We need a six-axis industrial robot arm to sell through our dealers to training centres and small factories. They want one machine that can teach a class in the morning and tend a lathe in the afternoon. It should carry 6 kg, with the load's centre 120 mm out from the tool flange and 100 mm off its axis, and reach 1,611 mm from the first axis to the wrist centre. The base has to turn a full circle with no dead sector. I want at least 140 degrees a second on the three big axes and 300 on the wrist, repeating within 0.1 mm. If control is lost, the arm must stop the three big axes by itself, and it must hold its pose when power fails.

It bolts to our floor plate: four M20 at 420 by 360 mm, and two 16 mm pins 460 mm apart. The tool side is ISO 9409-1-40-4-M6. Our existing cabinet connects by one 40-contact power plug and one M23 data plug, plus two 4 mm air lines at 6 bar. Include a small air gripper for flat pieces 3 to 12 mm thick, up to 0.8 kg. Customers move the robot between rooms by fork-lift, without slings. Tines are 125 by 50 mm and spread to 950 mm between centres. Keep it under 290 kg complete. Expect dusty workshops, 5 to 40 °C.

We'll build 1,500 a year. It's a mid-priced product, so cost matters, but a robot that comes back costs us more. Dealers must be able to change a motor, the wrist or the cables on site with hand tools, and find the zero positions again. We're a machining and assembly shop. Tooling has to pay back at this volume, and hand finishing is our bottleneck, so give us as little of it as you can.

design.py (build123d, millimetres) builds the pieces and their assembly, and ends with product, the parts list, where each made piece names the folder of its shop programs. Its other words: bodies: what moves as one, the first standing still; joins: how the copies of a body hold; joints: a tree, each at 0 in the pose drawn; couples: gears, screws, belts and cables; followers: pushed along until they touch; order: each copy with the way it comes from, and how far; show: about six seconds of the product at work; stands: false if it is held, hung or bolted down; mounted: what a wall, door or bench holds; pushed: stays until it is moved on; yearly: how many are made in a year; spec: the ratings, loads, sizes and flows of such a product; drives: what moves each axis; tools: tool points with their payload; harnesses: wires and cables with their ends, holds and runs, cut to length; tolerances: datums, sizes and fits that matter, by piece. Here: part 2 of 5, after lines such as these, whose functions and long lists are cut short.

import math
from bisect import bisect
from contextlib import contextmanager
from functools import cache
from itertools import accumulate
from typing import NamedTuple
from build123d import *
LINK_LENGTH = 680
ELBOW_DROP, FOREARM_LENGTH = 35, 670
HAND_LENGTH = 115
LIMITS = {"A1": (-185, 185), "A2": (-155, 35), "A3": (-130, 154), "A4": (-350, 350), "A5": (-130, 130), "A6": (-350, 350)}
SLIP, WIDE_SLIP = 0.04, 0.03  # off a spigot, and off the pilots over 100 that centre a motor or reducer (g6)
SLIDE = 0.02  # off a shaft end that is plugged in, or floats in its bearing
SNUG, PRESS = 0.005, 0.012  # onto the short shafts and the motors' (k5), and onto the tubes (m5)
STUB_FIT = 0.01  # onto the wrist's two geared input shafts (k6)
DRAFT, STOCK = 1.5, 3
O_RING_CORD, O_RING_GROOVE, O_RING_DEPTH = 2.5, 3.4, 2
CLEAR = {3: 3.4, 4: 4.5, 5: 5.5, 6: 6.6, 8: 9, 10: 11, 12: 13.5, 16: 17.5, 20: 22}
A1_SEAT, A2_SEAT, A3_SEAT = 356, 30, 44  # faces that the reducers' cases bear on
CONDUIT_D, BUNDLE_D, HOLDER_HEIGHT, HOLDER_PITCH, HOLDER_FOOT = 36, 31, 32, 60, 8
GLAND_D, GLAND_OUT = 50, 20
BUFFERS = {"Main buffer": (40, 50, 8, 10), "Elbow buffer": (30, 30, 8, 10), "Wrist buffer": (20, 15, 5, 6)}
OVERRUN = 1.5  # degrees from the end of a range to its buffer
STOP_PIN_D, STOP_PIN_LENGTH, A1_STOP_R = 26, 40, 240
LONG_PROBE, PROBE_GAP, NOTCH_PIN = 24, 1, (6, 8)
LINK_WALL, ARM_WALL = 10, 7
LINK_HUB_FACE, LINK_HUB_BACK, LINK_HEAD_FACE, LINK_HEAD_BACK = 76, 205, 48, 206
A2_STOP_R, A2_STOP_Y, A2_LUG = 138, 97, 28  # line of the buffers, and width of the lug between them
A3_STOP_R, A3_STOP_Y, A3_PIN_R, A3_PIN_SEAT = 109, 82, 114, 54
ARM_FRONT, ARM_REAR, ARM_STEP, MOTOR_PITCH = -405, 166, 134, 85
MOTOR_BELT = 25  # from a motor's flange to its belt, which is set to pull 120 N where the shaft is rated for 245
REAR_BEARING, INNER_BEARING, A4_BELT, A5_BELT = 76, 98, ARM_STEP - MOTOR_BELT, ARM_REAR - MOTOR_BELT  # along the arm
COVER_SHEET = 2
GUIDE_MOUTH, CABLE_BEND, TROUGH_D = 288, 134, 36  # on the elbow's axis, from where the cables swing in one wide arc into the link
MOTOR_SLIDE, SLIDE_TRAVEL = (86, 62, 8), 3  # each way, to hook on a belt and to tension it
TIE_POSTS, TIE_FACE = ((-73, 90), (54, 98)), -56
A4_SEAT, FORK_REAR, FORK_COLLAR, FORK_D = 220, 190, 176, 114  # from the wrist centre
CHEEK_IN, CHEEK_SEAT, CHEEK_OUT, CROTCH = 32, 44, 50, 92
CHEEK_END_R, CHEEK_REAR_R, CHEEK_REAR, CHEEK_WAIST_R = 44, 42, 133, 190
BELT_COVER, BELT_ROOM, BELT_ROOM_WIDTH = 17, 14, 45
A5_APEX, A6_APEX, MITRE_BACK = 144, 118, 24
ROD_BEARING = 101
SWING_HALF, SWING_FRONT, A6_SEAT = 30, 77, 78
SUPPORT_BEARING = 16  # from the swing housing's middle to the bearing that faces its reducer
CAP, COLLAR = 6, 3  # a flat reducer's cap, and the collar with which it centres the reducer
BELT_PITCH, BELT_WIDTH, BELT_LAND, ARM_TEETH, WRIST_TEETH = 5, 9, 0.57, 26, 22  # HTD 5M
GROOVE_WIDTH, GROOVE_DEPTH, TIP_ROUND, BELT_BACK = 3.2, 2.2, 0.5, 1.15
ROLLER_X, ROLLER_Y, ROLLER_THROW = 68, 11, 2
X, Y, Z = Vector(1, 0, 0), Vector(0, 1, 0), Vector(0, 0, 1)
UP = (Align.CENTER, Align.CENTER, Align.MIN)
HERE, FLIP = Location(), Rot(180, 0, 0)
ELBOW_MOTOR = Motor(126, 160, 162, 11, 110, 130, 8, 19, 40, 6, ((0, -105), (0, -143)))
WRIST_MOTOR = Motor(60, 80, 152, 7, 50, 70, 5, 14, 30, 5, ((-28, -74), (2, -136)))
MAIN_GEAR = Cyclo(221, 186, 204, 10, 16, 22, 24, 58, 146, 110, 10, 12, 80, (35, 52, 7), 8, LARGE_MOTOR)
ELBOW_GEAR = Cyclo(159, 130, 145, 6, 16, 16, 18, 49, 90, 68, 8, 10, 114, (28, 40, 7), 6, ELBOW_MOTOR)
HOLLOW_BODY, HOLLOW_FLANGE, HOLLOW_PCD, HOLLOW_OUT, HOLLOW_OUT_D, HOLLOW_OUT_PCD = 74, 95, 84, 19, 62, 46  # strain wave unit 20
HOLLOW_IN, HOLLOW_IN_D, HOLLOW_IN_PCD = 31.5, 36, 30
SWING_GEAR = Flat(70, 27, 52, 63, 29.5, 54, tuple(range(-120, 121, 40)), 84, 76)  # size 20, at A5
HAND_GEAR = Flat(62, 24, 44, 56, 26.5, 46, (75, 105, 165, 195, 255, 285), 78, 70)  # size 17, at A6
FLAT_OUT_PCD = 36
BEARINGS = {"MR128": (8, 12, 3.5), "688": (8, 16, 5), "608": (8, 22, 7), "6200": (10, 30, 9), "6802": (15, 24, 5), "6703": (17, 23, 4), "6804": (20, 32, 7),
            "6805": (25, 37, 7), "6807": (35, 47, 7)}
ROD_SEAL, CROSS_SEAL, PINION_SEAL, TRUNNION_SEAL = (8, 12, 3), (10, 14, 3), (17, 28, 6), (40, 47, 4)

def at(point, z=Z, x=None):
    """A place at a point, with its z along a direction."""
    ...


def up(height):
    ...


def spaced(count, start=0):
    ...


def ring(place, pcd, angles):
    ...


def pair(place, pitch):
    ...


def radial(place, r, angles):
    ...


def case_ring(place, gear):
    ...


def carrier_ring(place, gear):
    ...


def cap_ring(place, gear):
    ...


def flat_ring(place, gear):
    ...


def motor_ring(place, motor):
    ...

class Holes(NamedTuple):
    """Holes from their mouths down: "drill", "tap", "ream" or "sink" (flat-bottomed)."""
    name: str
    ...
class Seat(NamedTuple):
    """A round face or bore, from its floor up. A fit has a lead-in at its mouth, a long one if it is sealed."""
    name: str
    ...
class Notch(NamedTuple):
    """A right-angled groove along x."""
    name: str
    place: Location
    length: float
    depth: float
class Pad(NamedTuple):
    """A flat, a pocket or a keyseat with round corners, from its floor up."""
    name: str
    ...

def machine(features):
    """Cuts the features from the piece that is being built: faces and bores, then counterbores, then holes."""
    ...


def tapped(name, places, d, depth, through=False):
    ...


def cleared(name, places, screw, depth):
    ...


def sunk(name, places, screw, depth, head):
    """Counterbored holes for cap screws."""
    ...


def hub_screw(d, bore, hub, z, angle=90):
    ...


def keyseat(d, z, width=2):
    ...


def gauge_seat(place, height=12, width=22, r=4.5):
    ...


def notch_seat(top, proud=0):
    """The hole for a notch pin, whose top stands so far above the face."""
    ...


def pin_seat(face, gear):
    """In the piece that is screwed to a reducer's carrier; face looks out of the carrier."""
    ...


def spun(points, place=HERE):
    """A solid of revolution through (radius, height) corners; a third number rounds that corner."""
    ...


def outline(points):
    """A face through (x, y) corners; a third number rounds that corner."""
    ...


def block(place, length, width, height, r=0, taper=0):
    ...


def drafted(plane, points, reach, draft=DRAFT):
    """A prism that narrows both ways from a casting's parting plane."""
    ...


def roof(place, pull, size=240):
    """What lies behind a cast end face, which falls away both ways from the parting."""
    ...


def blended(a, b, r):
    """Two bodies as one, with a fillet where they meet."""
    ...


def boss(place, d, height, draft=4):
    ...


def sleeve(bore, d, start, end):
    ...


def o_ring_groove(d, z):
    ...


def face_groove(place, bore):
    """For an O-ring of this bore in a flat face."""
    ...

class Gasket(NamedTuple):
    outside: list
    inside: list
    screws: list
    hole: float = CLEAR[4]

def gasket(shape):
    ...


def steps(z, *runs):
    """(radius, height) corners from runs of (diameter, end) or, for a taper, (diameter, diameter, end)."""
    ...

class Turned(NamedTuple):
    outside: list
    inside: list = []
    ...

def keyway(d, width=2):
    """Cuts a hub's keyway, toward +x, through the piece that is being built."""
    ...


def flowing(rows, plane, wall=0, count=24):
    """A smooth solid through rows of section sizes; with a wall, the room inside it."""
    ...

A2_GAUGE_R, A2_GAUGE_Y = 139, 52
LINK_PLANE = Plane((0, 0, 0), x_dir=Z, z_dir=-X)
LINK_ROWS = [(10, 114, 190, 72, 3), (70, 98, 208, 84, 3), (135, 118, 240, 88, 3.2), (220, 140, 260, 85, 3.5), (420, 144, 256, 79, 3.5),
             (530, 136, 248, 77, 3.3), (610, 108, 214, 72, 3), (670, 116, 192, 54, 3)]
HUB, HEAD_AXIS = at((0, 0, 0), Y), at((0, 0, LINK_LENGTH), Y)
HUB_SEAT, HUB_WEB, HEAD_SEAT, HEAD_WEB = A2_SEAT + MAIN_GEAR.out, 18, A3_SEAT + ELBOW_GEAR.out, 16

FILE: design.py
HUB_MOUTH, HEAD_MOUTH = 134, 92  # openings for the carrier screws
LINK_VENTS = cleared("vents", pair(HUB * up(HUB_SEAT + 7) * FLIP, 50) + pair(HEAD_AXIS * up(HEAD_SEAT + 7) * FLIP, 26), 6, 13)
LINK_COVERS = [(HUB * up(LINK_HUB_BACK), HUB_MOUTH), (HEAD_AXIS * up(LINK_HEAD_BACK), HEAD_MOUTH)]
CABLE_ARC = TangentArc((0, GUIDE_MOUTH, LINK_LENGTH), (0, GUIDE_MOUTH - CABLE_BEND, LINK_LENGTH - CABLE_BEND), tangent=-Y).edge()
LUG_FACE = 79
# The A3 buffers stand back to back on a lug under the head, and the arm's pin comes round to either
A3_LUG = 180 - (LIMITS["A3"][1] - LIMITS["A3"][0]) / 2 - OVERRUN - math.degrees(math.asin((BUFFERS["Elbow buffer"][1] + STOP_PIN_D / 2) / A3_PIN_R))  # half its angle
A3_STOP_PLACES = [HEAD_AXIS * Rot(0, 0, 90 + side * A3_LUG) * at((A3_STOP_R, 0, A3_STOP_Y), Y * side) for side in (-1, 1)]
A3_GAUGE_R, A3_GAUGE_Y = 95, 55
LINK_NOTCHES = [at((0, A2_GAUGE_Y + LONG_PROBE + PROBE_GAP, A2_GAUGE_R), -Y, Z), at((0, A3_GAUGE_Y, LINK_LENGTH + A3_GAUGE_R - PROBE_GAP), Z, Y)]
HEAD_PLUGS = radial(HEAD_AXIS * up(98), 90.5, (-120, -180))  # close two threads for lifting eyes


def cover_ring(place, mouth):
    return ring(place, mouth + 16, spaced(6))


LINK_CUTS = [
    Seat("hub face", HUB * up(LINK_HUB_FACE) * FLIP, 236, STOCK + 3, 130),
    Seat("A2 carrier pilot", HUB * up(HUB_SEAT) * FLIP, MAIN_GEAR.carrier, HUB_SEAT - LINK_HUB_FACE, 80, True),
    cleared("A2 carrier screws", carrier_ring(HUB * up(HUB_SEAT) * FLIP, MAIN_GEAR), 10, HUB_WEB + STOCK),
    Seat("head face", HEAD_AXIS * up(LINK_HEAD_FACE) * FLIP, 196, STOCK + 3, 150),
    Seat("A3 carrier pilot", HEAD_AXIS * up(HEAD_SEAT) * FLIP, ELBOW_GEAR.carrier, 6, 46, True),
    cleared("A3 carrier screws", carrier_ring(HEAD_AXIS * up(HEAD_SEAT) * FLIP, ELBOW_GEAR), 8, HEAD_WEB + STOCK),
    *[Seat("cover face", place, mouth + 44, 15, mouth - 10) for place, mouth in LINK_COVERS],
    tapped("cover screws", [p for cover in LINK_COVERS for p in cover_ring(*cover)], 5, 10),
    Holes("A2 screw seats", carrier_ring(HUB * up(HUB_SEAT + HUB_WEB + 5), MAIN_GEAR), 22, 5, "sink"),
    pin_seat(HUB * up(HUB_SEAT), MAIN_GEAR), pin_seat(HEAD_AXIS * up(HEAD_SEAT), ELBOW_GEAR),
    Holes("A3 screw seats", carrier_ring(HEAD_AXIS * up(HEAD_SEAT + HEAD_WEB + 5), ELBOW_GEAR), 18, 5, "sink"),
    *[Pad("flat for a lifting eye", p * Pos(-20, 0, 12) * Rot(0, 90, 0), 24, 64, 118 - LINK_HEAD_FACE) for p in HEAD_PLUGS]]
LINK_JIG = [tapped("lifting eyes", HEAD_PLUGS, 10, 17), tapped("buffers", A3_STOP_PLACES, 8, 12), *(notch_seat(p, 1.5) for p in LINK_NOTCHES)]


def a3_lug():
    r, spread = BUFFERS["Elbow buffer"][0] / 2 + 1, math.tan(math.radians(A3_LUG))
    with BuildPart() as lug:
        extrude(Plane(HEAD_AXIS) * outline([(0, 0), (140 * spread, 140), (-140 * spread, 140)]), amount=160)
        root, tip = LINK_LENGTH - 86, LINK_LENGTH - A3_STOP_R - r
        add(drafted(LINK_PLANE, [(root, A3_STOP_Y - r), (tip, A3_STOP_Y - r, 4), (tip, 140), (root, 140)], 40), mode=Mode.INTERSECT)
    return lug.part


@cache
def link_casting():
    body = flowing(LINK_ROWS, LINK_PLANE)
    for place, face, side in ((HUB, LINK_HUB_FACE, [(112, 68), (114, 122, 30), (98, 165, 70), (85, 212)]), (HEAD_AXIS, LINK_HEAD_FACE, [(92, 40), (92, 146, 50), (63, 213)])):
        body = blended(body, spun([(0, side[0][1]), *side, (0, side[-1][1] + 6)], place) & roof(place * up(face - 5) * FLIP, X), 14)
    with BuildPart() as link:
        add(body)
        tip = A2_STOP_R + BUFFERS["Main buffer"][0] / 2
        add(drafted(LINK_PLANE, [(105, LUG_FACE), (tip, LUG_FACE, 4), (tip, 135), (105, 135)], A2_LUG / 2))  # lug that meets the A2 buffers
        add(a3_lug())
    return link.part


@cache
def link_core():
    hub_in, head_in = HUB_SEAT + HUB_WEB + 2, HEAD_SEAT + HEAD_WEB + 2
    with BuildPart() as core:
        add(flowing(LINK_ROWS, LINK_PLANE, LINK_WALL + 1))
        add(spun([(0, hub_in), (104, hub_in, 8), (87, 162, 50), (80, 184, 6),
                  (HUB_MOUTH / 2, 188, 4), (HUB_MOUTH / 2, 222), (0, 222)], HUB))
        add(spun([(0, head_in), (72, head_in, 5), (81, 125, 8),
                  (81, 144, 30), (62, 186, 6), (HEAD_MOUTH / 2, 189, 4), (HEAD_MOUTH / 2, 222), (0, 222)], HEAD_AXIS))
        add([spun([(mouth / 2, -17), (mouth / 2 + 16, -17), (mouth / 2 + 32, -6), (mouth / 2 + 32, 24), (mouth / 2 + 8, 24), (mouth / 2 + 8, 0), (mouth / 2, 0)], place)
             for place, mouth in LINK_COVERS], mode=Mode.SUBTRACT)
        trough = CABLE_ARC.trim(0.38, 0.78)  # through the rim of the head's opening
        with BuildSketch(Plane(trough @ 0, z_dir=trough % 0)):
            Circle(TROUGH_D / 2)
        sweep(path=trough)
    return core.part


def link_recesses():
    return [spun([(0, 68), (70, 68), (69, HUB_SEAT - STOCK, 3), (43, HUB_SEAT - STOCK), (42, HUB_SEAT + 7, 4), (0, HUB_SEAT + 7)], HUB),
            spun([(0, 40), (84, 40), (82, HEAD_SEAT - 6, 6), (42, HEAD_SEAT - 6), (41, HEAD_SEAT - STOCK), (25, HEAD_SEAT - STOCK), (24, HEAD_SEAT + 7, 3), (0, HEAD_SEAT + 7)], HEAD_AXIS)]


def make_link_arm():
    with BuildPart() as link:
        add(link_casting())
        add([link_core(), *link_recesses()], mode=Mode.SUBTRACT)
        machine([LINK_VENTS, *LINK_CUTS, *LINK_JIG])
    return link.part


COVER_RIM = 15


def make_shoulder_cover():
    with BuildPart() as cover:
        Cylinder(HUB_MOUTH / 2 + COVER_RIM, COVER_SHEET, align=UP)
        with Locations(*cover_ring(HERE, HUB_MOUTH)):
            Hole(CLEAR[5] / 2)
        Hole(GLAND_D / 2 + 0.2)
    return cover.part


GUIDE_D, GUIDE_WALL, GUIDE_SUNK, BUSH_WALL = 40, 1.5, 20, 3
BUSH_THROAT, BUSH_FLARE, BUSH_NECK, BUSH_TOP = GUIDE_D / 2 + 1.7, 38, GUIDE_D / 2 + 0.2, GUIDE_MOUTH + GUIDE_SUNK - LINK_HEAD_BACK  # radius and height of each


def make_guide_bush():
    """A trumpet that closes the link's head and stands clear of the cables' arc. The cable guide turns in its neck."""
    mouth = HEAD_MOUTH / 2
    with BuildPart() as bush:
        add(spun([(mouth + COVER_RIM, 0), (mouth - 1, 0, 5), (BUSH_THROAT, BUSH_FLARE, 40), (BUSH_NECK, BUSH_TOP), (BUSH_NECK + BUSH_WALL, BUSH_TOP),
                  (BUSH_THROAT + BUSH_WALL, BUSH_FLARE + 1, 40 - BUSH_WALL), (mouth + 0.7, BUSH_WALL, 2), (mouth + COVER_RIM, BUSH_WALL)]))
        with Locations(*cover_ring(HERE, HEAD_MOUTH)):
            Hole(CLEAR[6] / 2)
    return bush.part


# ================================================================ Arm housing
ELBOW = at((0, 0, ELBOW_DROP), Y)
A3_GEAR = ELBOW * up(A3_SEAT)
A3_MOTOR = A3_GEAR * up(-ELBOW_GEAR.motor_face) * Rot(0, 0, -45)
ARM_ROWS = [(-414, -73, 73, 73, 2), (-388, -72, 72, 72, 2), (-362, -62, 62, 62, 2), (-325, -55, 55, 55, 2), (-260, -55, 55, 55, 2), (-185, -58, 61, 56, 2.1),
            (-110, -66, 78, 56, 2.3), (-40, -86, 100, 52, 2.8), (30, -110, 114, 44, 3.8), (85, -125, 121, 41, 5), (175, -126, 123, 41, 5.5)]
LOWER_FACE, UPPER_FACE = ARM_STEP - MOTOR_SLIDE[2], ARM_REAR - MOTOR_SLIDE[2]  # under the slides of the two belt motors
ARM_SIDE = [(ARM_FRONT - 4, -160), (LOWER_FACE + 4, -160), (LOWER_FACE + 4, -45, 3), (ARM_REAR + 4, -44), (ARM_REAR + 4, 48), (UPPER_FACE + 4, 54), (UPPER_FACE + 4, 160), (ARM_FRONT - 4, 160)]
SLIDE_WALL, REAR_WALL = 10, 12
ARM_ROOM = [(ARM_FRONT + 40, -160), (LOWER_FACE - SLIDE_WALL, -160), (LOWER_FACE - SLIDE_WALL, -35, 6), (ARM_REAR - REAR_WALL, -35, 5), (ARM_REAR - REAR_WALL, 36, 5),
            (UPPER_FACE - SLIDE_WALL, 44, 5), (UPPER_FACE - SLIDE_WALL, 160), (ARM_FRONT + 40, 160)]
ARM_MOUTH, WRIST_PCD, WRIST_ANGLES = at((ARM_FRONT, 0, 0), -X), 131, spaced(16, 11.25)
WRIST_MOTORS = {"A4": at((ARM_STEP, 0, -MOTOR_PITCH), -X, -Y), "A5": at((ARM_REAR, 0, MOTOR_PITCH), -X, -Y), "A6": at((ARM_REAR, 0, 0), -X, -Y)}
SLIDE_SEATS = {axis: WRIST_MOTORS[axis] * up(MOTOR_SLIDE[2]) * FLIP for axis in ("A4", "A5")}
SLIDE_SCREWS = [Pos(-37, 22), Pos(-37, -22), Pos(37, -22)]  # the motor's plugs stand over the fourth corner
SLIDE_JIG = [tapped("motor screws", motor_ring(up(MOTOR_SLIDE[2]), WRIST_MOTOR), 5, MOTOR_SLIDE[2], True)]
# One hatch opens both belts and all four pulleys
ARM_HATCH = at((0, A3_SEAT, 0), Y)
HATCH = [(96, -100, 10), (157, -100, 10), (157, 38, 10), (125, 38, 4), (125, 104, 10), (56, 104, 10), (56, 42, 10), (80, 16, 20), (90, -26, 20), (90, -68, 10)]
HATCH_WINDOW = [(108, -86, 6), (144, -86, 6), (144, 25, 6), (112, 25, 12), (112, 91, 6), (69, 91, 6), (69, 50, 6), (90, 26, 20), (102, -24, 20), (102, -68, 6)]
HATCH_SCREWS = [Pos(x, y) for x, y in ((122, -93), (150, -84), (150, -34), (150, 31), (118, 42), (111, 97), (63, 97), (63, 50))]
HATCH_GASKET = Gasket(HATCH, HATCH_WINDOW, HATCH_SCREWS)
ARM_HOLDER, ARM_TIE = Pos(-168, 0, 80), at((-184, -53.5, -8), -Y) * Rot(0, 0, 70)
STOP_PIN = ELBOW * Rot(0, 0, 180 + sum(LIMITS["A3"]) / 2) * Pos(A3_PIN_R, 0, A3_PIN_SEAT)
ARM_GAUGE = at((0, A3_GAUGE_Y, ELBOW_DROP + A3_GAUGE_R), Z, Y)
TIE_PLACES = [at((x, TIE_FACE, z), -Y) for x, z in TIE_POSTS]
A3_WEB = 27  # the wall that keeps the elbow's grease out of the arm
GREASE_WAYS = {-67.5: 90, 112.5: 120}  # angle and radius: grease goes in on top, crosses the reducer and comes out below
GREASE_PORTS = [radial(ELBOW * up(22.5), r, [angle])[0] for angle, r in GREASE_WAYS.items()]
ARM_CUTS = [
    Seat("wrist face", ARM_MOUTH, 156, 5, 90), Seat("wrist pilot", ARM_MOUTH * up(-7), 102, 7, 90, True),
    tapped("wrist screws", ring(ARM_MOUTH, WRIST_PCD, WRIST_ANGLES), 5, 11),
    Seat("A3 case seat", A3_GEAR, 194, 16, 120), Seat("A3 bore", ELBOW * up(A3_WEB), ELBOW_GEAR.body, A3_SEAT - A3_WEB, 0, True, True),
    Seat("seal bore", ELBOW * up(14), ELBOW_GEAR.seal[1], A3_WEB - 14, 0, True),
    tapped("A3 case screws", case_ring(A3_GEAR, ELBOW_GEAR), 6, 14), Holes("grease ways", ring(ELBOW * up(A3_WEB), 106, GREASE_WAYS), 5, 6.6),
    Pad("hatch face", ARM_HATCH * Pos(110, 0), 126, 250, 5), tapped("hatch screws", [ARM_HATCH * p for p in HATCH_SCREWS], 4, 7),
    Seat("stop pin seat", STOP_PIN, 48, 5), tapped("stop pin", [STOP_PIN], 20, 29),
    Seat("A3 motor face", A3_MOTOR * FLIP, 170, 5, 100), Seat("A3 motor pilot", A3_MOTOR * FLIP * up(-6), ELBOW_MOTOR.spigot, 6, 100, True),
    tapped("A3 motor screws", motor_ring(A3_MOTOR * FLIP, ELBOW_MOTOR), 8, 16),
    Holes("rail seats", [p * up(16) for p in TIE_PLACES], 16, 16, "sink"), Seat("tie mount", ARM_TIE, 28, 4), tapped("rail screws", TIE_PLACES, 6, 12),
    Pad("A6 motor face", at((ARM_REAR, 0, 4), X), 100, 104, 5),
    *[Pad("slide face", at((x, 0, z), X), 112, 84, depth) for x, z, depth in ((UPPER_FACE, 92, 11), (LOWER_FACE, -92, 5))],
    *[Seat("way for the pulley", p * up(-14), WRIST_MOTOR.spigot + 1, 14) for p in SLIDE_SEATS.values()],
    tapped("slide screws", [p * q for p in SLIDE_SEATS.values() for q in SLIDE_SCREWS], 5, 13),
    Seat("A6 motor pilot", WRIST_MOTORS["A6"] * FLIP * up(-20), WRIST_MOTOR.spigot, 20, 0, True), tapped("A6 motor screws", motor_ring(WRIST_MOTORS["A6"] * FLIP, WRIST_MOTOR), 5, REAR_WALL, True),
    Seat("shaft bearing", at((REAR_BEARING, 0, 0), X), BEARINGS["6805"][1], 10, 0, True), Seat("way for the shafts", at((REAR_BEARING - 8, 0, 0), X), 34, 8),
    Pad("conduit holder pad", ARM_HOLDER * at((0, -18, 12), Y), 110, 24, 36), Pad("gauge pad", at((0, -10, ELBOW_DROP + A3_GAUGE_R + 12), Y), 60, 24, A3_SEAT + 14)]
LOAD_BOSSES = [Pos(128, 0, 136), Pos(-275, 0, 63)]  # for loads carried on the arm
BOSS_PAD = [(-18, -12), (-8, -19), (8, -19), (18, -12)]  # inside the forearm, where it keeps the front boss's open thread blind
ARM_JIG = [tapped("conduit holder", pair(ARM_HOLDER, HOLDER_PITCH), 6, 10), tapped("load bosses", LOAD_BOSSES, 8, 10), Holes("plug recess", [GREASE_PORTS[1] * up(8)], 9, 8),
           Holes("grease plugs", GREASE_PORTS, 8, 12, "tap", fine=1), Holes("grease outlet", GREASE_PORTS[1:], 4.2, 46),
           Holes("grease channels", radial(ELBOW * up(22.5), 76, GREASE_WAYS), 4, 23), *gauge_seat(ARM_GAUGE)[1:]]


@cache
def arm_casting():
    face = A3_SEAT - ELBOW_GEAR.motor_face - STOCK
    body = blended(flowing(ARM_ROWS, Plane.XZ, count=30) & drafted(Plane.XZ, ARM_SIDE, 90), spun([(0, face), (80, face, 4), (90, 0), (87, 75), (0, 75)], ELBOW), 12)
    with BuildPart() as arm:
        add(body)
        add(spun([(0, A3_SEAT + 2.5), (94, A3_SEAT + 2.5), (96, 80), (0, 80)], ELBOW), mode=Mode.SUBTRACT)
        extrude(ARM_HATCH * up(STOCK) * outline(HATCH), amount=-18, taper=-4)
        for x, _, z in (seat.position for seat in SLIDE_SEATS.values()):
            add(drafted(Plane.XZ, [(x - 20, z - 30, 4), (x + 3.5, z - 30, 2), (x + 3.5, z + 30, 2), (x - 20, z + 30, 4)], MOTOR_SLIDE[0] / 2))
        for way, reach in ((Y, A3_SEAT + 2), (-Y, 8)):
            add(block(at((0, 0, ELBOW_DROP + A3_GAUGE_R - 5), way), 30, 17, reach, 3, DRAFT))
        x, _, z = ARM_HOLDER.position
        add(drafted(Plane.XZ, [(x - 46, 50), (x + 46, 50), (x + 41, z + STOCK, 2), (x - 41, z + STOCK, 2)], 16))
        add([spun([(0, -18), (14, -18), (11, 0, 5), (0, 0)], place * Rot(0, 0, 90)) for place in LOAD_BOSSES])
        for place, d, reach in ((STOP_PIN, 40, A3_PIN_SEAT), *[(p, 20, -TIE_FACE) for p in TIE_PLACES]):
            add(boss(place * up(-reach), d, reach + 2))
            add(spun([(0, 0), (d / 2 + (reach + 2) * math.tan(math.radians(4)), 0), (d / 2, 16, 7), (0, 16)], place * up(-reach) * FLIP))
    return arm.part


@cache
def arm_core():
    with BuildPart() as core:
        add(flowing(ARM_ROWS, Plane.XZ, ARM_WALL + 1, 30))
        extrude(Plane.XZ * outline(ARM_ROOM), amount=90, both=True, mode=Mode.INTERSECT)
        add([spun([(0, 18), (84, 18), (84, 35), (100, 35), (108, 43), (108, 70), (0, 70)], ELBOW), ELBOW * sleeve(0, 156, -80, -42)], mode=Mode.SUBTRACT)
        add(spun([(0, -76), (52, -76), (52, -46, 3), (70, -45, 8), (74, 17, 8), (0, 17)], ELBOW))
        add(ARM_MOUTH * sleeve(0, 95, -50, 8))
        extrude(ARM_HATCH * up(-20) * outline(HATCH_WINDOW), amount=26)
        add(block(at((REAR_BEARING + 2, -60, 0), Y), 16, 52, 120, 5), mode=Mode.SUBTRACT)  # bridge for the shafts' rear bearing
        add([STOP_PIN * sleeve(0, 38, -42, 0), block(GREASE_PORTS[1] * Pos(-6, 0, -40), 30, 18, 44, 9), *(p * sleeve(0, 26, -32, 0) for p in TIE_PLACES)], mode=Mode.SUBTRACT)
        add(LOAD_BOSSES[1] * drafted(Plane.XZ, BOSS_PAD, 30, -DRAFT), mode=Mode.SUBTRACT)
    return core.part


def a3_recess():
    return spun([(0, A3_WEB + STOCK), (61, A3_WEB + STOCK, 3), (62, 60), (0, 60)], ELBOW)


def make_arm_housing():
    with BuildPart() as arm:
        add(arm_casting())
        add([arm_core(), a3_recess()], mode=Mode.SUBTRACT)
        machine(ARM_CUTS + ARM_JIG)
    return arm.part


GUIDE_BEND, GROMMET = 60, (23, 8)
GUIDE_PATH = [(0, GUIDE_MOUTH, ELBOW_DROP), (0, 480, ELBOW_DROP), (-232, 191, 83), (-168, 74, 112), (-168, -2, 112)]  # straights between the bends, and room for the link until an A3 buffer is squeezed to half
GUIDE_LINE = FilletPolyline(*GUIDE_PATH, radius=GUIDE_BEND).wire()
GROMMETS = at(GUIDE_PATH[0], Y), at(GUIDE_PATH[-1], Y)


def make_cable_guide():
    """It swings with the arm and turns in the link's bush. The cables are gripped at both its ends, and lie still in its bends."""
    with BuildPart() as guide:
        with BuildSketch(Plane(GUIDE_PATH[0], z_dir=Y)):
            Circle(GUIDE_D / 2)
            Circle(GUIDE_D / 2 - GUIDE_WALL, mode=Mode.SUBTRACT)
        sweep(path=GUIDE_LINE)
    return guide.part


def make_belt_hatch():
    with BuildPart() as hatch:
        with BuildSketch():
            add(outline(HATCH))
            with Locations(*HATCH_SCREWS):
                Circle(CLEAR[4] / 2, mode=Mode.SUBTRACT)
        extrude(amount=COVER_SHEET)
    return hatch.part


def make_hatch_gasket():
    return gasket(HATCH_GASKET)


def make_motor_slide():
    x, y = MOTOR_SLIDE[0] / 2, MOTOR_SLIDE[1] / 2
    with BuildPart() as slide:
        with BuildSketch():
            add(outline([(-x, -y, 4), (x, -y, 4), (x, 0, 4), (x - 11, y, 4), (-x, y, 4)]))
            Circle(WRIST_MOTOR.spigot / 2 + 0.15, mode=Mode.SUBTRACT)
            with Locations(*SLIDE_SCREWS):
                SlotCenterToCenter(2 * SLIDE_TRAVEL, 5.8, 90, mode=Mode.SUBTRACT)
        extrude(amount=MOTOR_SLIDE[2])
        machine(SLIDE_JIG)
    return slide.part


# ================================================================ Wrist housing and fork flange, in the frame of the A4 reducer
A4_GEAR = at((A4_SEAT, 0, 0), -X)
WRIST_JOINT = A4_SEAT - FOREARM_LENGTH - ARM_FRONT
WRIST_HOUSING = Turned(steps(WRIST_JOINT - 5, (102 - WIDE_SLIP, WRIST_JOINT), (144, WRIST_JOINT + 10), (121, 116, 15)), steps(WRIST_JOINT - 5, (93, -12), (HOLLOW_BODY, 0), (96, 15)))
WRIST_GAUGE = at((-FORK_D / 2 - PROBE_GAP, 0, 23.5), -X, Z)  # it reaches forward over the seam that turns
FORK_NOTCH = WRIST_GAUGE * up(-PROBE_GAP)
WRIST_HOUSING_CUTS = [cleared("arm screws", ring(up(WRIST_JOINT) * FLIP, WRIST_PCD, WRIST_ANGLES), 5, 10),
                      cleared("reducer screws", ring(HERE, HOLLOW_PCD, spaced(12)), 4, 12), *gauge_seat(WRIST_GAUGE)]
FORK_JOINT = A4_SEAT - FORK_REAR
FORK_PILOT, FORK_O_RING = 70, FORK_JOINT + 4.3
OUTPUT_FACE, OUTPUT_O_RINGS = up(HOLLOW_OUT) * FLIP, (32, 54)  # one on each side of the reducer screws, whose heads lie in the oil
PINION_BEARING, PINION_SEAL_FLOOR = A5_APEX + MITRE_BACK + 5, 27
FORK_FLANGE = Turned(steps(17, (FORK_D, FORK_JOINT), (FORK_PILOT - SLIP, FORK_JOINT + 8), (35, A4_SEAT - PINION_BEARING)),
                     steps(17, (HOLLOW_OUT_D, HOLLOW_OUT), (PINION_SEAL[1], PINION_SEAL_FLOOR), (22, A4_SEAT - PINION_BEARING - 5), (24, A4_SEAT - PINION_BEARING)))
FORK_PCD = 103
FORK_SCREWS = ring(up(17) * FLIP, FORK_PCD, spaced(12, 15))
FORK_FLANGE_CUTS = [*sunk("reducer screws", ring(up(FORK_JOINT + 8), HOLLOW_OUT_PCD, spaced(8)), 4, 19, 10.5),
                    Holes("scallops for the heads", FORK_SCREWS, 13, 4.5, "sink"), cleared("fork screws", [p * up(-4.5) for p in FORK_SCREWS], 4, 8.5)]
FORK_FLANGE_JIG = [notch_seat(FORK_NOTCH)]


def make_wrist_housing():
    with BuildPart() as housing:
        add(WRIST_HOUSING.solid())
        machine(WRIST_HOUSING_CUTS)
    return housing.part


def make_fork_flange():
    with BuildPart() as flange:
        add(FORK_FLANGE.solid())
        add([o_ring_groove(FORK_PILOT, FORK_O_RING), *(face_groove(OUTPUT_FACE, bore) for bore in OUTPUT_O_RINGS)], mode=Mode.SUBTRACT)
        machine(FORK_FLANGE_CUTS + FORK_FLANGE_JIG)
    return flange.part


# ================================================================ Wrist fork and its belt covers
CHEEKS = {"A5": at((0, 0, 0), -Y), "A6": at((0, 0, 0), Y)}
APEX = {"A5": A5_APEX, "A6": A6_APEX}
FORK_BACK = at((FORK_REAR, 0, 0), X)
COVER_SCREWS = [Pos(x, side * y) for x, y in ((46, 28), (94, 28), (CHEEK_REAR, 34)) for side in (-1, 1)]
NOSE_SCREWS = ring(HERE, 57, (90, 180, 270))  # the cover's round end is screwed to the cap under it
CARTRIDGE_D, CARTRIDGE_FLANGE, CARTRIDGE_PCD, CARTRIDGE_O_RING = 40, 57, 49, 6
# The A6 cartridge's bore ends under it; a narrower room for its small gear leaves the wall round the rod's bearing whole
CROSS_FLOOR, SMALL_GEAR_ROOM = 8, 23
BORE_FLOOR = {"A5": CROSS_FLOOR, "A6": MITRE_BACK - 1}

CAP_SEAT = {"A5": CHEEK_SEAT - COLLAR, "A6": CHEEK_SEAT}
ROLLER, ROLLER_SCREW = Pos(ROLLER_X, ROLLER_Y), Pos(ROLLER_X + ROLLER_THROW, ROLLER_Y)
# The fork's two pairs of mitre gears run in 40 cm3 of ISO VG 150 gear oil: one plug fills, the other drains.
GEAR_ROOM_STEP, FORK_OIL = 124, radial(at((146, 0, 0), X), 44, (90, 270))
# The hand ring meets a buffer on each side of the crotch.
HAND_RING_D, SWING_NOSE_R = 81, 41.5
A5_STOP_PLACES = [Rot(turn, 0, 0) * Rot(0, LIMITS["A5"][1] + OVERRUN, 0) * Pos(-88, 0, HAND_RING_D / 2 + BUFFERS["Wrist buffer"][1]) * FLIP for turn in (0, 180)]
# The cheeks' inner edges are hollowed for the swing housing's nose, as far as it turns on while a buffer is squeezed to half
A5_STROKE, NOSE_ROOM_R, NOSE_ROOM_FROM, NOSE_ROOM_TO = 5, SWING_NOSE_R + 1.5, 60, 120
NOSE_ROOMS = [Rot(0, side * (LIMITS["A5"][1] + OVERRUN + A5_STROKE), 0) * at((0, 0, 0), -X, Z * -side) for side in (-1, 1)]


def cheek_cuts(axis):
    side, cross, seat, floor = CHEEKS[axis], CHEEKS[axis] * Pos(APEX[axis], 0), CAP_SEAT[axis], BORE_FLOOR[axis]
    return [Pad("cover face", side * Pos((FORK_COLLAR - 56) / 2, 0, CHEEK_OUT), FORK_COLLAR + 56, 112, 8),
            Seat("cap seat", side * up(seat), SWING_GEAR.cap_d + 0.4, CHEEK_OUT - seat, 62), Seat("A5 bore", side * up(CHEEK_IN - 1), SWING_GEAR.d, seat - CHEEK_IN + 1, 62, True),
            tapped("cap screws", cap_ring(side * up(seat), SWING_GEAR), 3, seat - CHEEK_IN, True),
            Seat("cartridge seat", cross * up(CHEEK_SEAT), CARTRIDGE_FLANGE + 0.4, CAP, 32), Seat("cartridge bore", cross * up(floor), CARTRIDGE_D, CHEEK_SEAT - floor, 0, True, True),
            tapped("cartridge screws", ring(cross * up(CHEEK_SEAT), CARTRIDGE_PCD, spaced(4, 45)), 3, 7),
            tapped("cover screws", [side * up(CHEEK_OUT) * p for p in COVER_SCREWS], 4, 9),
            tapped("roller screw", [side * ROLLER_SCREW * up(CHEEK_OUT)], 4, 9)]


FORK_CUTS = [Seat("rear face", FORK_BACK, FORK_D + 8, 5, 34), Seat("flange pilot", FORK_BACK * up(-8.5), FORK_PILOT, 8.5, 34, True, True),
             Seat("gear room", at((GEAR_ROOM_STEP, 0, 0), X), 42, FORK_REAR - GEAR_ROOM_STEP - 8), Seat("its nose", at((ROD_BEARING + 5, 0, 0), X), 26, GEAR_ROOM_STEP - ROD_BEARING - 5),
             Holes("rod bearing", [at((ROD_BEARING + 5, 0, 0), X)], 16, 6, "ream"),
             tapped("flange screws", ring(FORK_BACK, FORK_PCD, spaced(12, 15)), 4, 9), *cheek_cuts("A5"), *cheek_cuts("A6"),
             Seat("room for the small gear", CHEEKS["A6"] * Pos(A6_APEX, 0, CROSS_FLOOR), SMALL_GEAR_ROOM, BORE_FLOOR["A6"] - CROSS_FLOOR)]
FORK_JIG = [Holes("oil plugs", [p * up(1) for p in FORK_OIL], 10, 12, "tap", fine=1), Holes("oil ways", FORK_OIL, 8, 25, through=True), tapped("buffers", A5_STOP_PLACES, 5, 8)]


def cheek_outline(inset=0):
    """Two round ends and a hollow waist."""
    a, b = CHEEK_END_R + CHEEK_WAIST_R, CHEEK_REAR_R + CHEEK_WAIST_R
    x = (a * a - b * b + CHEEK_REAR ** 2) / (2 * CHEEK_REAR)
    centre, rear = Vector(x, math.sqrt(a * a - x * x)), Vector(CHEEK_REAR, 0)
    p, q = centre * ((CHEEK_END_R - inset) / a), rear + (centre - rear) * ((CHEEK_REAR_R - inset) / b)
    waist = centre.Y - CHEEK_WAIST_R - inset
    with BuildSketch() as face:
        with BuildLine():
            ThreePointArc(p, (inset - CHEEK_END_R, 0), (p.X, -p.Y))
            ThreePointArc((p.X, -p.Y), (x, -waist), (q.X, -q.Y))
            ThreePointArc((q.X, -q.Y), (CHEEK_REAR + CHEEK_REAR_R - inset, 0), q)
            ThreePointArc(q, (x, waist), p)
        make_face()
    return face.sketch


@cache
def fork_casting():
    half = [(-60, CHEEK_IN), (CROTCH, CHEEK_IN, 16)]
    wide = CHEEK_OUT + STOCK + 0.5
    with BuildPart() as fork:
        extrude(Plane.XZ * (cheek_outline() + outline([(-CHEEK_END_R - 1.5, 0), (1 - CHEEK_END_R, -2), (1 - CHEEK_END_R, 2)])), amount=60, both=True)  # with the pointer for mastering A5
        add(drafted(Plane.XY, [*half, *[(x, -y, *r) for x, y, *r in half[::-1]], (-60, -wide), (200, -wide), (200, wide), (-60, wide)], 50), mode=Mode.INTERSECT)
        add(spun([(0, 104), (34, 104), (44, 140), (49, FORK_COLLAR - 6, 12), (FORK_D / 2, FORK_COLLAR + 1, 2), (FORK_D / 2, FORK_REAR + 6), (0, FORK_REAR + 6)], at((0, 0, 0), X))
            & roof(FORK_BACK * up(3.5), Z))
        add([block(place, 60, 24, 20, 3, -5) for place in A5_STOP_PLACES], mode=Mode.SUBTRACT)
        add([spun([(0, NOSE_ROOM_FROM), (NOSE_ROOM_R, NOSE_ROOM_FROM, 5), (NOSE_ROOM_R, NOSE_ROOM_TO), (0, NOSE_ROOM_TO)], place) for place in NOSE_ROOMS], mode=Mode.SUBTRACT)
    return fork.part


def fork_cores():
    a5, a6 = (side * Pos(APEX[axis], 0) * sleeve(0, CARTRIDGE_D - 2 * STOCK, BORE_FLOOR[axis] + 2, 58) for axis, side in CHEEKS.items())
    with BuildPart() as core:
        add(at((0, 0, 0), X) * spun([(0, ROD_BEARING + 8), (9.5, ROD_BEARING + 8, 3), (9.5, GEAR_ROOM_STEP + 3), (18, GEAR_ROOM_STEP + 3, 4), (18, FORK_REAR + 6), (0, FORK_REAR + 6)]))
        add(a5)
    return core.part, a6, CHEEKS["A6"] * sleeve(0, 64, -58, 58)


def make_wrist_fork():
    with BuildPart() as fork:
        add(fork_casting())
        add(fork_cores(), mode=Mode.SUBTRACT)
        machine(FORK_CUTS + FORK_JIG)
    return fork.part


COVER_CROWN = [(-2, -0.1), (2.5, 0.15), (7, 0.55), (11.5, 1.8), (14.6, 4.2), (16.4, 7.6), (BELT_COVER, 12)]  # height, inset
BELT_COVER_CUTS = [Pad("joint face", Pos(CHEEK_REAR / 2, 0) * FLIP, 240, 104, 3), Seat("room for the roller", ROLLER_SCREW * up(11.5) * FLIP, BEARINGS["6200"][1] + 2 * ROLLER_THROW + 1.5, 11.5),
                   *sunk("screws", [up(BELT_COVER) * p for p in COVER_SCREWS], 4, BELT_COVER, 8.5), *sunk("nose screws", [up(BELT_COVER) * p for p in NOSE_SCREWS], 4, BELT_COVER, 6.4)]


def belt_cover_casting():
    with BuildPart() as cover:
        loft([up(z) * cheek_outline(inset) for z, inset in COVER_CROWN])
        with BuildPart(mode=Mode.SUBTRACT) as room:
            add(block(Pos(A5_APEX / 2, 0, -2), A5_APEX + BELT_ROOM_WIDTH, BELT_ROOM_WIDTH, BELT_ROOM + 2, BELT_ROOM_WIDTH / 2, 2))
            fillet(room.edges().group_by(Axis.Z)[-1], 3)
    return cover.part


def make_belt_cover():
    with BuildPart() as cover:
        add(belt_cover_casting())
        machine(BELT_COVER_CUTS)
    return cover.part


# ================================================================ Swing housing, hand ring and tool flange
A5_GEAR, A6_GEAR = at((0, -CHEEK_SEAT, 0), Y), at((-A6_SEAT, 0, 0), -X, Z)
SWING_WEB, SWING_NOSE = A5_GEAR * up(SWING_GEAR.out), A6_GEAR * up(-CAP)
INDEX_PLATE, INDEX_PITCH = (32, 12, 4), 20
INDEX_SEAT = at((-53, 3 - SWING_HALF, 0), -Y, Z)
INDEX_PLATE_CUTS = [Holes("heads", pair(up(INDEX_PLATE[2]), INDEX_PITCH), 6.5, 2, "sink"), cleared("screws", pair(up(2), INDEX_PITCH), 3, 2), Notch("mark", at((0, 0, INDEX_PLATE[2]), Z, Y), 14, 0.5)]
# The swing housing's mitre gears run in the reducers' semi-fluid grease, which goes in at one plug and out at the other
SWING_GREASE = radial(CHEEKS["A6"] * up(8), 38.3, (90, 270))
SWING_JIG = [Holes("grease plugs", SWING_GREASE, 8, 14, "tap", fine=1)]
SWING_CUTS = [*[Pad("side", side * Pos(-6, 0, SWING_HALF), 112, 100, 11) for side in CHEEKS.values()],
              Seat("reducer room", SWING_WEB * FLIP * up(1.5), SWING_GEAR.d + 1.5, 15), Seat("output pilot", SWING_WEB * FLIP, SWING_GEAR.out_d, 1.5, 0, True),
              Seat("gear room", SWING_WEB * up(6), 44.5, 42), Seat("support bearing and seal", CHEEKS["A6"] * up(SUPPORT_BEARING), BEARINGS["6807"][1], SWING_HALF - SUPPORT_BEARING, 44.5, True),
              cleared("output screws", ring(SWING_WEB * FLIP, FLAT_OUT_PCD, SWING_GEAR.out_angles), 4, 9),
              Pad("index plate", INDEX_SEAT, 64, INDEX_PLATE[1] + 0.05, 3, 4.5), tapped("index plate", pair(INDEX_SEAT, INDEX_PITCH), 3, 4.8),
              Seat("front face", at((-SWING_FRONT, 0, 0), -X), 92, 5), Seat("cap pilot", SWING_NOSE, HAND_GEAR.cap_d, SWING_FRONT + CAP - A6_SEAT, 0, True), Seat("shaft room", SWING_NOSE * up(-32), 44, 32),
              Seat("shaft bearing", at((-5, 0, 0), -X), 22, 35, 0, True), tapped("hand ring screws", cap_ring(SWING_NOSE, HAND_GEAR), 3, 6)]


@cache
def swing_casting():
    side = SWING_HALF + 2
    with BuildPart() as housing:
        add(spun([(0, -side), (38, -side, 2), (39, 0), (38, side, 2), (0, side)], CHEEKS["A6"]))
        add(spun([(0, 8), (31, 8), (36, 30, 30), (37, 58, 8), (SWING_NOSE_R, 66, 3), (SWING_NOSE_R, SWING_FRONT + 6), (0, SWING_FRONT + 6)], at((0, 0, 0), -X, Z))
            & roof(at((-SWING_FRONT - STOCK, 0, 0), -X), Y))
        add(spun([(0, -6), (18, -6, 3), (20, 45), (0, 45)], CHEEKS["A6"]), mode=Mode.SUBTRACT)
        add(spun([(0, 18.5), (32.5, 18.5, 3), (33.5, 45), (0, 45)], CHEEKS["A5"]), mode=Mode.SUBTRACT)
    return housing.part


def make_swing_housing():
    with BuildPart() as housing:
        add(swing_casting())
        machine(SWING_CUTS + SWING_JIG)
    return housing.part


FLANGE_FACE, FLANGE_SEAL = HAND_LENGTH - A6_SEAT, (50, 58, 4)
HAND_RING = Turned(steps(COLLAR, (HAND_RING_D, 33)), steps(COLLAR, (HAND_GEAR.d, HAND_GEAR.length + 0.5), (54, 28), (FLANGE_SEAL[1], 33)), 0.8)
A6_MARK = Rot(0, 0, 22.5)
HAND_RING_CUTS = [*sunk("screws", cap_ring(up(33), HAND_GEAR), 3, 33 - COLLAR, 4), Notch("mastering mark", A6_MARK * Pos(35, 0, 33), 14, 0.5)]
# ISO 9409-1-40-4-M6: register 50 h8, recess 25 H7, four M6 and a 6 H7 pin hole on a circle of 40.
TOOL_PCD, RECESS_D, RECESS = 40, 25, 6
FLANGE_O_RING = 20  # under the recess's floor; the two close the reducer's grease room
TOOL_FLANGE = Turned(steps(HAND_GEAR.out - 1.5, (49.98, FLANGE_FACE)),
                     steps(HAND_GEAR.out - 1.5, (HAND_GEAR.out_d, HAND_GEAR.out), (FLANGE_O_RING + 2 * O_RING_CORD, HAND_GEAR.out + O_RING_DEPTH), (0, FLANGE_FACE - RECESS), (RECESS_D, FLANGE_FACE)), 0.4)
TOOL_FLANGE_CUTS = [*sunk("reducer screws", ring(up(FLANGE_FACE), FLAT_OUT_PCD, HAND_GEAR.out_angles), 4, FLANGE_FACE - HAND_GEAR.out, 4.5),
                    tapped("tool screws", ring(up(FLANGE_FACE), TOOL_PCD, spaced(4, 45)), 6, FLANGE_FACE - HAND_GEAR.out, True),
                    Holes("tool pin", ring(up(FLANGE_FACE), TOOL_PCD, [0]), 6, 6.5, "ream"), Notch("mastering mark", A6_MARK * Pos(19, 0, FLANGE_FACE), 15, 0.5)]


def make_index_plate():
    with BuildPart() as plate:
        Box(*INDEX_PLATE, align=UP)
        machine(INDEX_PLATE_CUTS)
    return plate.part


def make_hand_ring():
    with BuildPart() as hand:
        add(HAND_RING.solid())
        machine(HAND_RING_CUTS)
    return hand.part


def make_tool_flange():
    with BuildPart() as flange:
        add(TOOL_FLANGE.solid())
        machine(TOOL_FLANGE_CUTS)
    return flange.part


# ================================================================ Wrist drive train
SHAFT, ROD_D, PINION_D, PINION_BODY, A4_TUBE_D, A5_TUBE_D, A6_TUBE_D = 8 + SNUG, 8 + STUB_FIT, 15 + STUB_FIT, 17 - SLIDE, 25 + PRESS, 20 + PRESS, 14 - SLIDE
# Each cap's collar is bored in one chucking with the seat of the input shaft's bearing. The A5 cap has a boss for that shaft's seal.
CAP_BACK, SEAL_BOSS = up(-CAP) * FLIP, (20, 3.5)
A6_CAP = Turned(steps(-CAP, (HAND_GEAR.cap_d - SLIP, COLLAR)), steps(-CAP, (13, -5), (16, 0), (HAND_GEAR.d, COLLAR)), 0.3)
A5_CAP = Turned(steps(-CAP - SEAL_BOSS[1], (SEAL_BOSS[0], -CAP), (SWING_GEAR.cap_d - SLIP, COLLAR)), steps(-CAP - SEAL_BOSS[1], (ROD_SEAL[1], -5), (16, 0), (SWING_GEAR.d, COLLAR)), 0.3)
NOSE_PLACES = [CAP_BACK * p for p in NOSE_SCREWS]
A6_CAP_CUTS = [cleared("rim screws", cap_ring(CAP_BACK, HAND_GEAR), 3, CAP + COLLAR), *sunk("reducer screws", flat_ring(CAP_BACK, HAND_GEAR), 3, CAP, 3.2)]
A5_CAP_CUTS = [*sunk("rim screws", cap_ring(CAP_BACK, SWING_GEAR), 3, CAP + COLLAR, 3.2), *sunk("reducer screws", flat_ring(CAP_BACK, SWING_GEAR), 3, CAP, 3.2),
               tapped("cover screws", NOSE_PLACES, 4, CAP, True)]
INNER_END = CHEEK_SEAT - MITRE_BACK
SHAFT_BORE = [(16, 0), (CROSS_SEAL[1], INNER_END - 5)]  # a land between the two bearings locates them, and holds the seal
# The reducer's bearing alone locates the swing housing: the support bearing slides on the trunnion, with 1 to its shoulder. Behind that lies the seal's land, with a lead-in.
TRUNNION_END, TRUNNION_SHOULDER = CHEEK_SEAT - SUPPORT_BEARING + 0.5, CHEEK_SEAT - SUPPORT_BEARING - BEARINGS["6807"][2] - 1
TRUNNION = Turned(steps(-CAP, (SWING_GEAR.cap_d - SLIP, 0), (SWING_GEAR.d - SLIP, 11), (TRUNNION_SEAL[0], TRUNNION_SHOULDER - 1.5), (TRUNNION_SEAL[0], 38.5, TRUNNION_SHOULDER),
                        (BEARINGS["6807"][0] - SLIDE, TRUNNION_END)), steps(-CAP, *SHAFT_BORE, (16, INNER_END + 1), (18, TRUNNION_END)), 0.3)
TRUNNION_CUTS = [*sunk("rim screws", cap_ring(CAP_BACK, SWING_GEAR), 3, CAP, 3.2), tapped("cover screws", NOSE_PLACES, 4, CAP + 1)]
CARTRIDGE = Turned(steps(-CAP, (CARTRIDGE_FLANGE, 0), (CARTRIDGE_D - SLIP, INNER_END)), steps(-CAP, *SHAFT_BORE, (16, INNER_END)), 0.3)
CARTRIDGE_CUTS = sunk("screws", ring(up(-CAP) * FLIP, CARTRIDGE_PCD, spaced(4, 45)), 3, CAP, 3.2)
PULLEY_SEAT, PULLEY_LENGTH = CHEEK_SEAT + 5, 14
PULLEY_END, WRIST_BELT, MITRE_KEY = PULLEY_SEAT + PULLEY_LENGTH, PULLEY_SEAT + PULLEY_LENGTH / 2, 19
INPUT_HUB = 2.5  # the A5 input pulley is recessed over the seal's boss, and the middle of its bore lies so far outside the belt's

# The wrist is a closed unit with three input stubs, one inside the other. The arm's three tubes plug onto them, and there each is free to slide as the arm warms.
# A tube rests on its stub and on one rear bearing or the motor; they whirl at 18000, 13000 and 7300 rpm, and run at 4573, 6033 and 5492 at most.
# All these are measured from the wrist centre, the short shafts from their gears' apex.
FLOAT, TONGUE, DRIVE_PIN = 1, 6, 3
TONGUE_PLAY = 0.2  # the hub's spigot alone centres the A4 tube; behind the reducer this is 0.7 minutes of arc
HUB_FRONT, HUB_COLLAR, HUB_SPIGOT = A4_SEAT + HOLLOW_IN, 14, (23, 12)
A4_HUB = Turned(steps(HUB_FRONT - 3, (42, HUB_FRONT + HUB_COLLAR), (HUB_SPIGOT[0] - SLIP, HUB_FRONT + HUB_COLLAR + HUB_SPIGOT[1])),
                steps(HUB_FRONT - 3, (HOLLOW_IN_D, HUB_FRONT), (BEARINGS["6703"][1], HUB_FRONT + 4.5), (21.5, HUB_FRONT + 6), (18, HUB_FRONT + HUB_COLLAR + HUB_SPIGOT[1])), 0.6)
HUB_SCREWS = ring(up(HUB_FRONT + HUB_COLLAR), HOLLOW_IN_PCD, spaced(6, 30))
A4_HUB_CUTS = [Pad("drive slot", up(HUB_FRONT + HUB_COLLAR - TONGUE), 52, TONGUE, TONGUE + HUB_SPIGOT[1], 2.5), *sunk("screws", HUB_SCREWS, 3, HUB_COLLAR, 6.5)]
A4_START, A4_END = HUB_FRONT + HUB_COLLAR - TONGUE + FLOAT, FOREARM_LENGTH + INNER_BEARING - 1
THRUST_SLEEVE = 13
PINION_START, PINION_END, CIRCLIP = A6_APEX + MITRE_BACK + THRUST_SLEEVE, 300, A5_APEX + 12.7
TUBE_SEAT, COUPLING_END, PIN_SLOT = WRIST_MOTOR.shaft_length + 2, WRIST_MOTOR.shaft_length + 12, 8  # the first two from the A6 motor's flange
A5_START, A5_END = PINION_END - 21, FOREARM_LENGTH + ARM_REAR - COUPLING_END - 2
A6_START, A6_END = PINION_END + 2, FOREARM_LENGTH + ARM_REAR - TUBE_SEAT
ROD_PIN, COUPLING_PIN = (z + PIN_SLOT - (DRIVE_PIN + FLOAT) / 2 for z in (A6_START, TUBE_SEAT))  # the A6 tube floats between them
SCREW_IN = 6  # from a tube's end to its pulley's set screw
CROSS_SEAL_START, ROD_SEAL_START = MITRE_BACK + 7, PINION_END - 7.5
# Where a lip seal runs, the shaft is induction-hardened and ground, as DIN 3760 asks: the seal, and where it starts
SEAL_TRACKS = {"cross": (CROSS_SEAL, CROSS_SEAL_START), "A5 input": (ROD_SEAL, CHEEK_OUT), "A5 pinion": (PINION_SEAL, A4_SEAT - PINION_SEAL_FLOOR), "A6 rod": (ROD_SEAL, ROD_SEAL_START)}


def end_slots(d, z, length, width, depth):
    """Two slots, opposite each other, that are open at a tube's end."""
    return [Pad("drive slot", at((side * (d / 2 - depth), 0, z), X * side, Z), 2 * length, width + SLIP, depth + 0.2, (width + SLIP) / 2) for side in (1, -1)]


def screw_flat(d, z):
    return Pad("flat for the set screw", at((round(d) / 2 - 0.5, 0, z), X, Z), 10, 14, 0.7, 2.5)


SHAFTS = {
    "cross": (Turned(steps(13, (SHAFT, MITRE_BACK + 5), (10, CHEEK_SEAT), (SHAFT, PULLEY_END)), edge=0.3), [keyseat(8, MITRE_KEY), keyseat(8, WRIST_BELT)]),
    "A5 input": (Turned(steps(19, (SHAFT, 24), (10, CHEEK_SEAT - 10), (SHAFT, PULLEY_END)), edge=0.3), [keyseat(8, CHEEK_SEAT - 5), keyseat(8, WRIST_BELT + INPUT_HUB)]),
    "A6 input": (Turned(steps(13, (SHAFT, MITRE_BACK + 7), (10, A6_SEAT - 5), (SHAFT, A6_SEAT + 11)), edge=0.3), [keyseat(8, MITRE_KEY), keyseat(8, A6_SEAT + 5)]),
    "A5 pinion": (Turned(steps(PINION_START, (PINION_D, PINION_BEARING + 5), (PINION_BODY, PINION_END)), steps(PINION_START, (12, PINION_START + 3.5), (11, PINION_START + 4.2), (9, ROD_SEAL_START), (12, PINION_END)), 0.3),
                  [keyseat(15, PINION_BEARING - 6.5, 5), keyseat(17, A5_START + 7, 5)]),
    "A6 rod": (Turned(steps(ROD_BEARING + 0.5, (SHAFT, ROD_BEARING + 5), (10, A6_APEX + 7.8), (ROD_D, A6_APEX + MITRE_BACK), (8 - SLIDE, A6_START + 20)), edge=0.3), [keyseat(8, A6_APEX + MITRE_KEY)]),
    "A4 tube": (Turned(steps(A4_START, (26, FOREARM_LENGTH + REAR_BEARING), (A4_TUBE_D, A4_END)), steps(A4_START, (HUB_SPIGOT[0], A4_START + 20), (22, A4_END)), 0.3),
                [screw_flat(25, A4_END - SCREW_IN), *(Pad("tongues", at((0, side * (TONGUE - TONGUE_PLAY) / 2, A4_START), Y * side, Z), 2 * TONGUE, 38, 10.3, 4.5) for side in (1, -1))]),
    "A5 tube": (Turned(steps(A5_START, (A5_TUBE_D, A5_END)), steps(A5_START, (17, PINION_END + 2), (16, A5_END)), 0.5), [screw_flat(20, A5_END - SCREW_IN), *end_slots(20, A5_START, 14, 5, 2.5)]),
    "A6 tube": (Turned(steps(A6_START, (A6_TUBE_D, A6_END)), steps(A6_START, (8, A6_START + 22), (7, A6_END)), 0.8), [f for z in (A6_START, A6_END) for f in end_slots(14, z, PIN_SLOT, DRIVE_PIN, 4.2)])}
ROD_JIG = [Holes("drive pin", radial(up(ROD_PIN), 4, [0]), DRIVE_PIN, 8, "ream", True)]
MOTOR_HUB = 24
COUPLING = Turned(steps(4, (MOTOR_HUB, COUPLING_END)), steps(4, (WRIST_MOTOR.shaft, COUPLING_END)), 0.5)
COUPLING_JIG = [hub_screw(4, WRIST_MOTOR.shaft, MOTOR_HUB, 12), Holes("drive pin", radial(up(COUPLING_PIN), MOTOR_HUB / 2, [0]), DRIVE_PIN, MOTOR_HUB, "ream", True)]
ROLLER_SHIM, ECCENTRIC_TOP, ECCENTRIC_SINK = 1.5, 13, 1.8
ECCENTRIC = Turned(steps(0.3, (10 - SLIP, ROLLER_SHIM + BEARINGS["6200"][2]), (16, ECCENTRIC_TOP)), edge=0.3)


class Pulley(NamedTuple):
    teeth: int
    body: Turned
    grooves: tuple  # from the flange to the open end
    bore: float
    key: int = 2
    jig: list = []
    first: float = 0  # degrees from x to the first groove


def tip_d(teeth):
    return round(teeth * BELT_PITCH / math.pi - 2 * BELT_LAND, 2)


def groove_flank(teeth):
    """Half of an HTD 5M groove that lies on y: its floor, where it meets the tooth's rounded tip, and where that meets the outside."""
    tip, r = tip_d(teeth) / 2, GROOVE_WIDTH / 2
    middle, out = Vector(0, tip - GROOVE_DEPTH + r), tip - TIP_ROUND
    y = (out ** 2 + middle.Y ** 2 - (r + TIP_ROUND) ** 2) / (2 * middle.Y)
    centre = Vector(math.sqrt(out ** 2 - y ** 2), y)
    return Vector(0, tip - GROOVE_DEPTH), middle + (centre - middle).normalized() * r, centre.normalized() * tip


# Each pulley has one flange; the two of a belt have theirs on opposite sides, so each enters the slack belt with its open end.
# All are measured from the middle of their belt. The arm's four are steel like their shafts, and so keep their fits when warm.
ARM_RIM, WRIST_RIM = [(44, -6), (tip_d(ARM_TEETH), 6)], [(12, -5.6), (38.5, -4.7), (tip_d(WRIST_TEETH), 5.5)]
A4_SEATED = REAR_BEARING + BEARINGS["6805"][2] - A4_BELT, A4_END - FOREARM_LENGTH - A4_BELT  # from the tube's bearing to its end
A5_SEATED = INNER_BEARING + BEARINGS["6804"][2] - A5_BELT, A5_END - FOREARM_LENGTH - A5_BELT
PULLEYS = {
    "motor": Pulley(ARM_TEETH, Turned(steps(4 - MOTOR_BELT, (MOTOR_HUB, -7.5), *ARM_RIM), steps(4 - MOTOR_BELT, (WRIST_MOTOR.shaft, 6)), 0.3), (-6, 6), WRIST_MOTOR.shaft, WRIST_MOTOR.key,
                    [hub_screw(4, WRIST_MOTOR.shaft, MOTOR_HUB, -14)]),
    "A4": Pulley(ARM_TEETH, Turned(steps(A4_SEATED[0], (28.5, A4_SEATED[0] + 3.5), (36, -7.5), *ARM_RIM), steps(A4_SEATED[0], (25, A4_SEATED[1]), (29, INNER_BEARING - A4_BELT), (32, 6)), 0.3),
                 (-6, 6), 25, 0, [hub_screw(4, 25, 36, A4_SEATED[1] - SCREW_IN, 0)]),
    "A5": Pulley(ARM_TEETH, Turned(steps(A5_SEATED[0], (23.5, A5_SEATED[0] + 1), (30, A5_SEATED[1] - 2.5), (34, -7.5), *ARM_RIM), steps(A5_SEATED[0], (20, A5_SEATED[1]), (MOTOR_HUB + 2, 6)), 0.3),
                 (-6, 6), 20, 0, [hub_screw(4, 20, 30, A5_SEATED[1] - SCREW_IN, 0)]),
    "wrist": Pulley(WRIST_TEETH, Turned(steps(-7, *WRIST_RIM, (12, 7)), steps(-7, (8, 7)), 0.2), (-4.7, 5.5), 8, 2, [hub_screw(3, 8, tip_d(WRIST_TEETH), 0)], 90),
    "A5 input": Pulley(WRIST_TEETH, Turned(steps(-7, *WRIST_RIM), steps(-7, (8, 7 - 2 * INPUT_HUB), (SEAL_BOSS[0] + 2, 5.5)), 0.2), (-4.7, 5.5), 8, 2,
                       [hub_screw(3, 8, tip_d(WRIST_TEETH), -INPUT_HUB)], 90)}


def turned(body, cuts=(), key=None):
    with BuildPart() as piece:
        add(body.solid())
        machine(cuts)
        if key:
            keyway(*key)
    return piece.part


def pulley(size):
    floor, flank, tip = groove_flank(size.teeth)
    with BuildSketch() as groove:
        with BuildLine():
            RadiusArc(floor, flank, -GROOVE_WIDTH / 2)
            RadiusArc(flank, tip, TIP_ROUND)
            Polyline(tip, tip + Y, (0, tip.Y + 1))
            mirror(about=Plane.YZ)
        make_face()
    with BuildPart() as wheel:
        add(size.body.solid())
        with BuildSketch(Plane.XY.offset(size.grooves[0])):
            with PolarLocations(0, size.teeth, size.first - 90):
                add(groove.sketch)
        extrude(amount=size.grooves[1] - size.grooves[0], mode=Mode.SUBTRACT)
        if size.key:
            keyway(size.bore, size.key)
        machine(size.jig)
    return wheel.part


def spanner_flats(across, z, length):
    return [Pad("spanner flat", p, 12, 30, length + 1, 4.5) for p in pair(up(z - length), across + 12)]


ECCENTRIC_CUTS = [*spanner_flats(14, ECCENTRIC_TOP, 2.8), Holes("head", [Pos(ROLLER_THROW, 0, ECCENTRIC_TOP)], 8, ECCENTRIC_SINK, "sink"),
                  Holes("screw", [Pos(ROLLER_THROW, 0, ECCENTRIC_TOP)], 4.2, ECCENTRIC_TOP, through=True)]


def make_reducer_cap():
    return turned(A6_CAP, A6_CAP_CUTS)


def make_a5_reducer_cap():
    return turned(A5_CAP, A5_CAP_CUTS)


def make_trunnion():
    return turned(TRUNNION, TRUNNION_CUTS)


def make_bearing_cartridge():
    with BuildPart() as cartridge:
        add(turned(CARTRIDGE, CARTRIDGE_CUTS))
        add(o_ring_groove(CARTRIDGE_D, CARTRIDGE_O_RING), mode=Mode.SUBTRACT)
    return cartridge.part


def make_a4_hub():
    return turned(A4_HUB, A4_HUB_CUTS)


def make_coupling():
    return turned(COUPLING, COUPLING_JIG, (WRIST_MOTOR.shaft, WRIST_MOTOR.key))


def make_cross_shaft():
    return turned(*SHAFTS["cross"])


def make_a5_input_shaft():
    return turned(*SHAFTS["A5 input"])


def make_a6_input_shaft():
    return turned(*SHAFTS["A6 input"])


def make_a4_drive_tube():
    return turned(*SHAFTS["A4 tube"])


def make_a5_drive_tube():
    return turned(*SHAFTS["A5 tube"])


def make_a6_drive_rod():
    body, keyseats = SHAFTS["A6 rod"]
    return turned(body, keyseats + ROD_JIG)


def make_a6_drive_tube():
    return turned(*SHAFTS["A6 tube"])


CIRCLIP_GROOVE = 14.3, CIRCLIP + 0.5, 1.1  # DIN 471 for a 15 shaft: diameter, middle, width
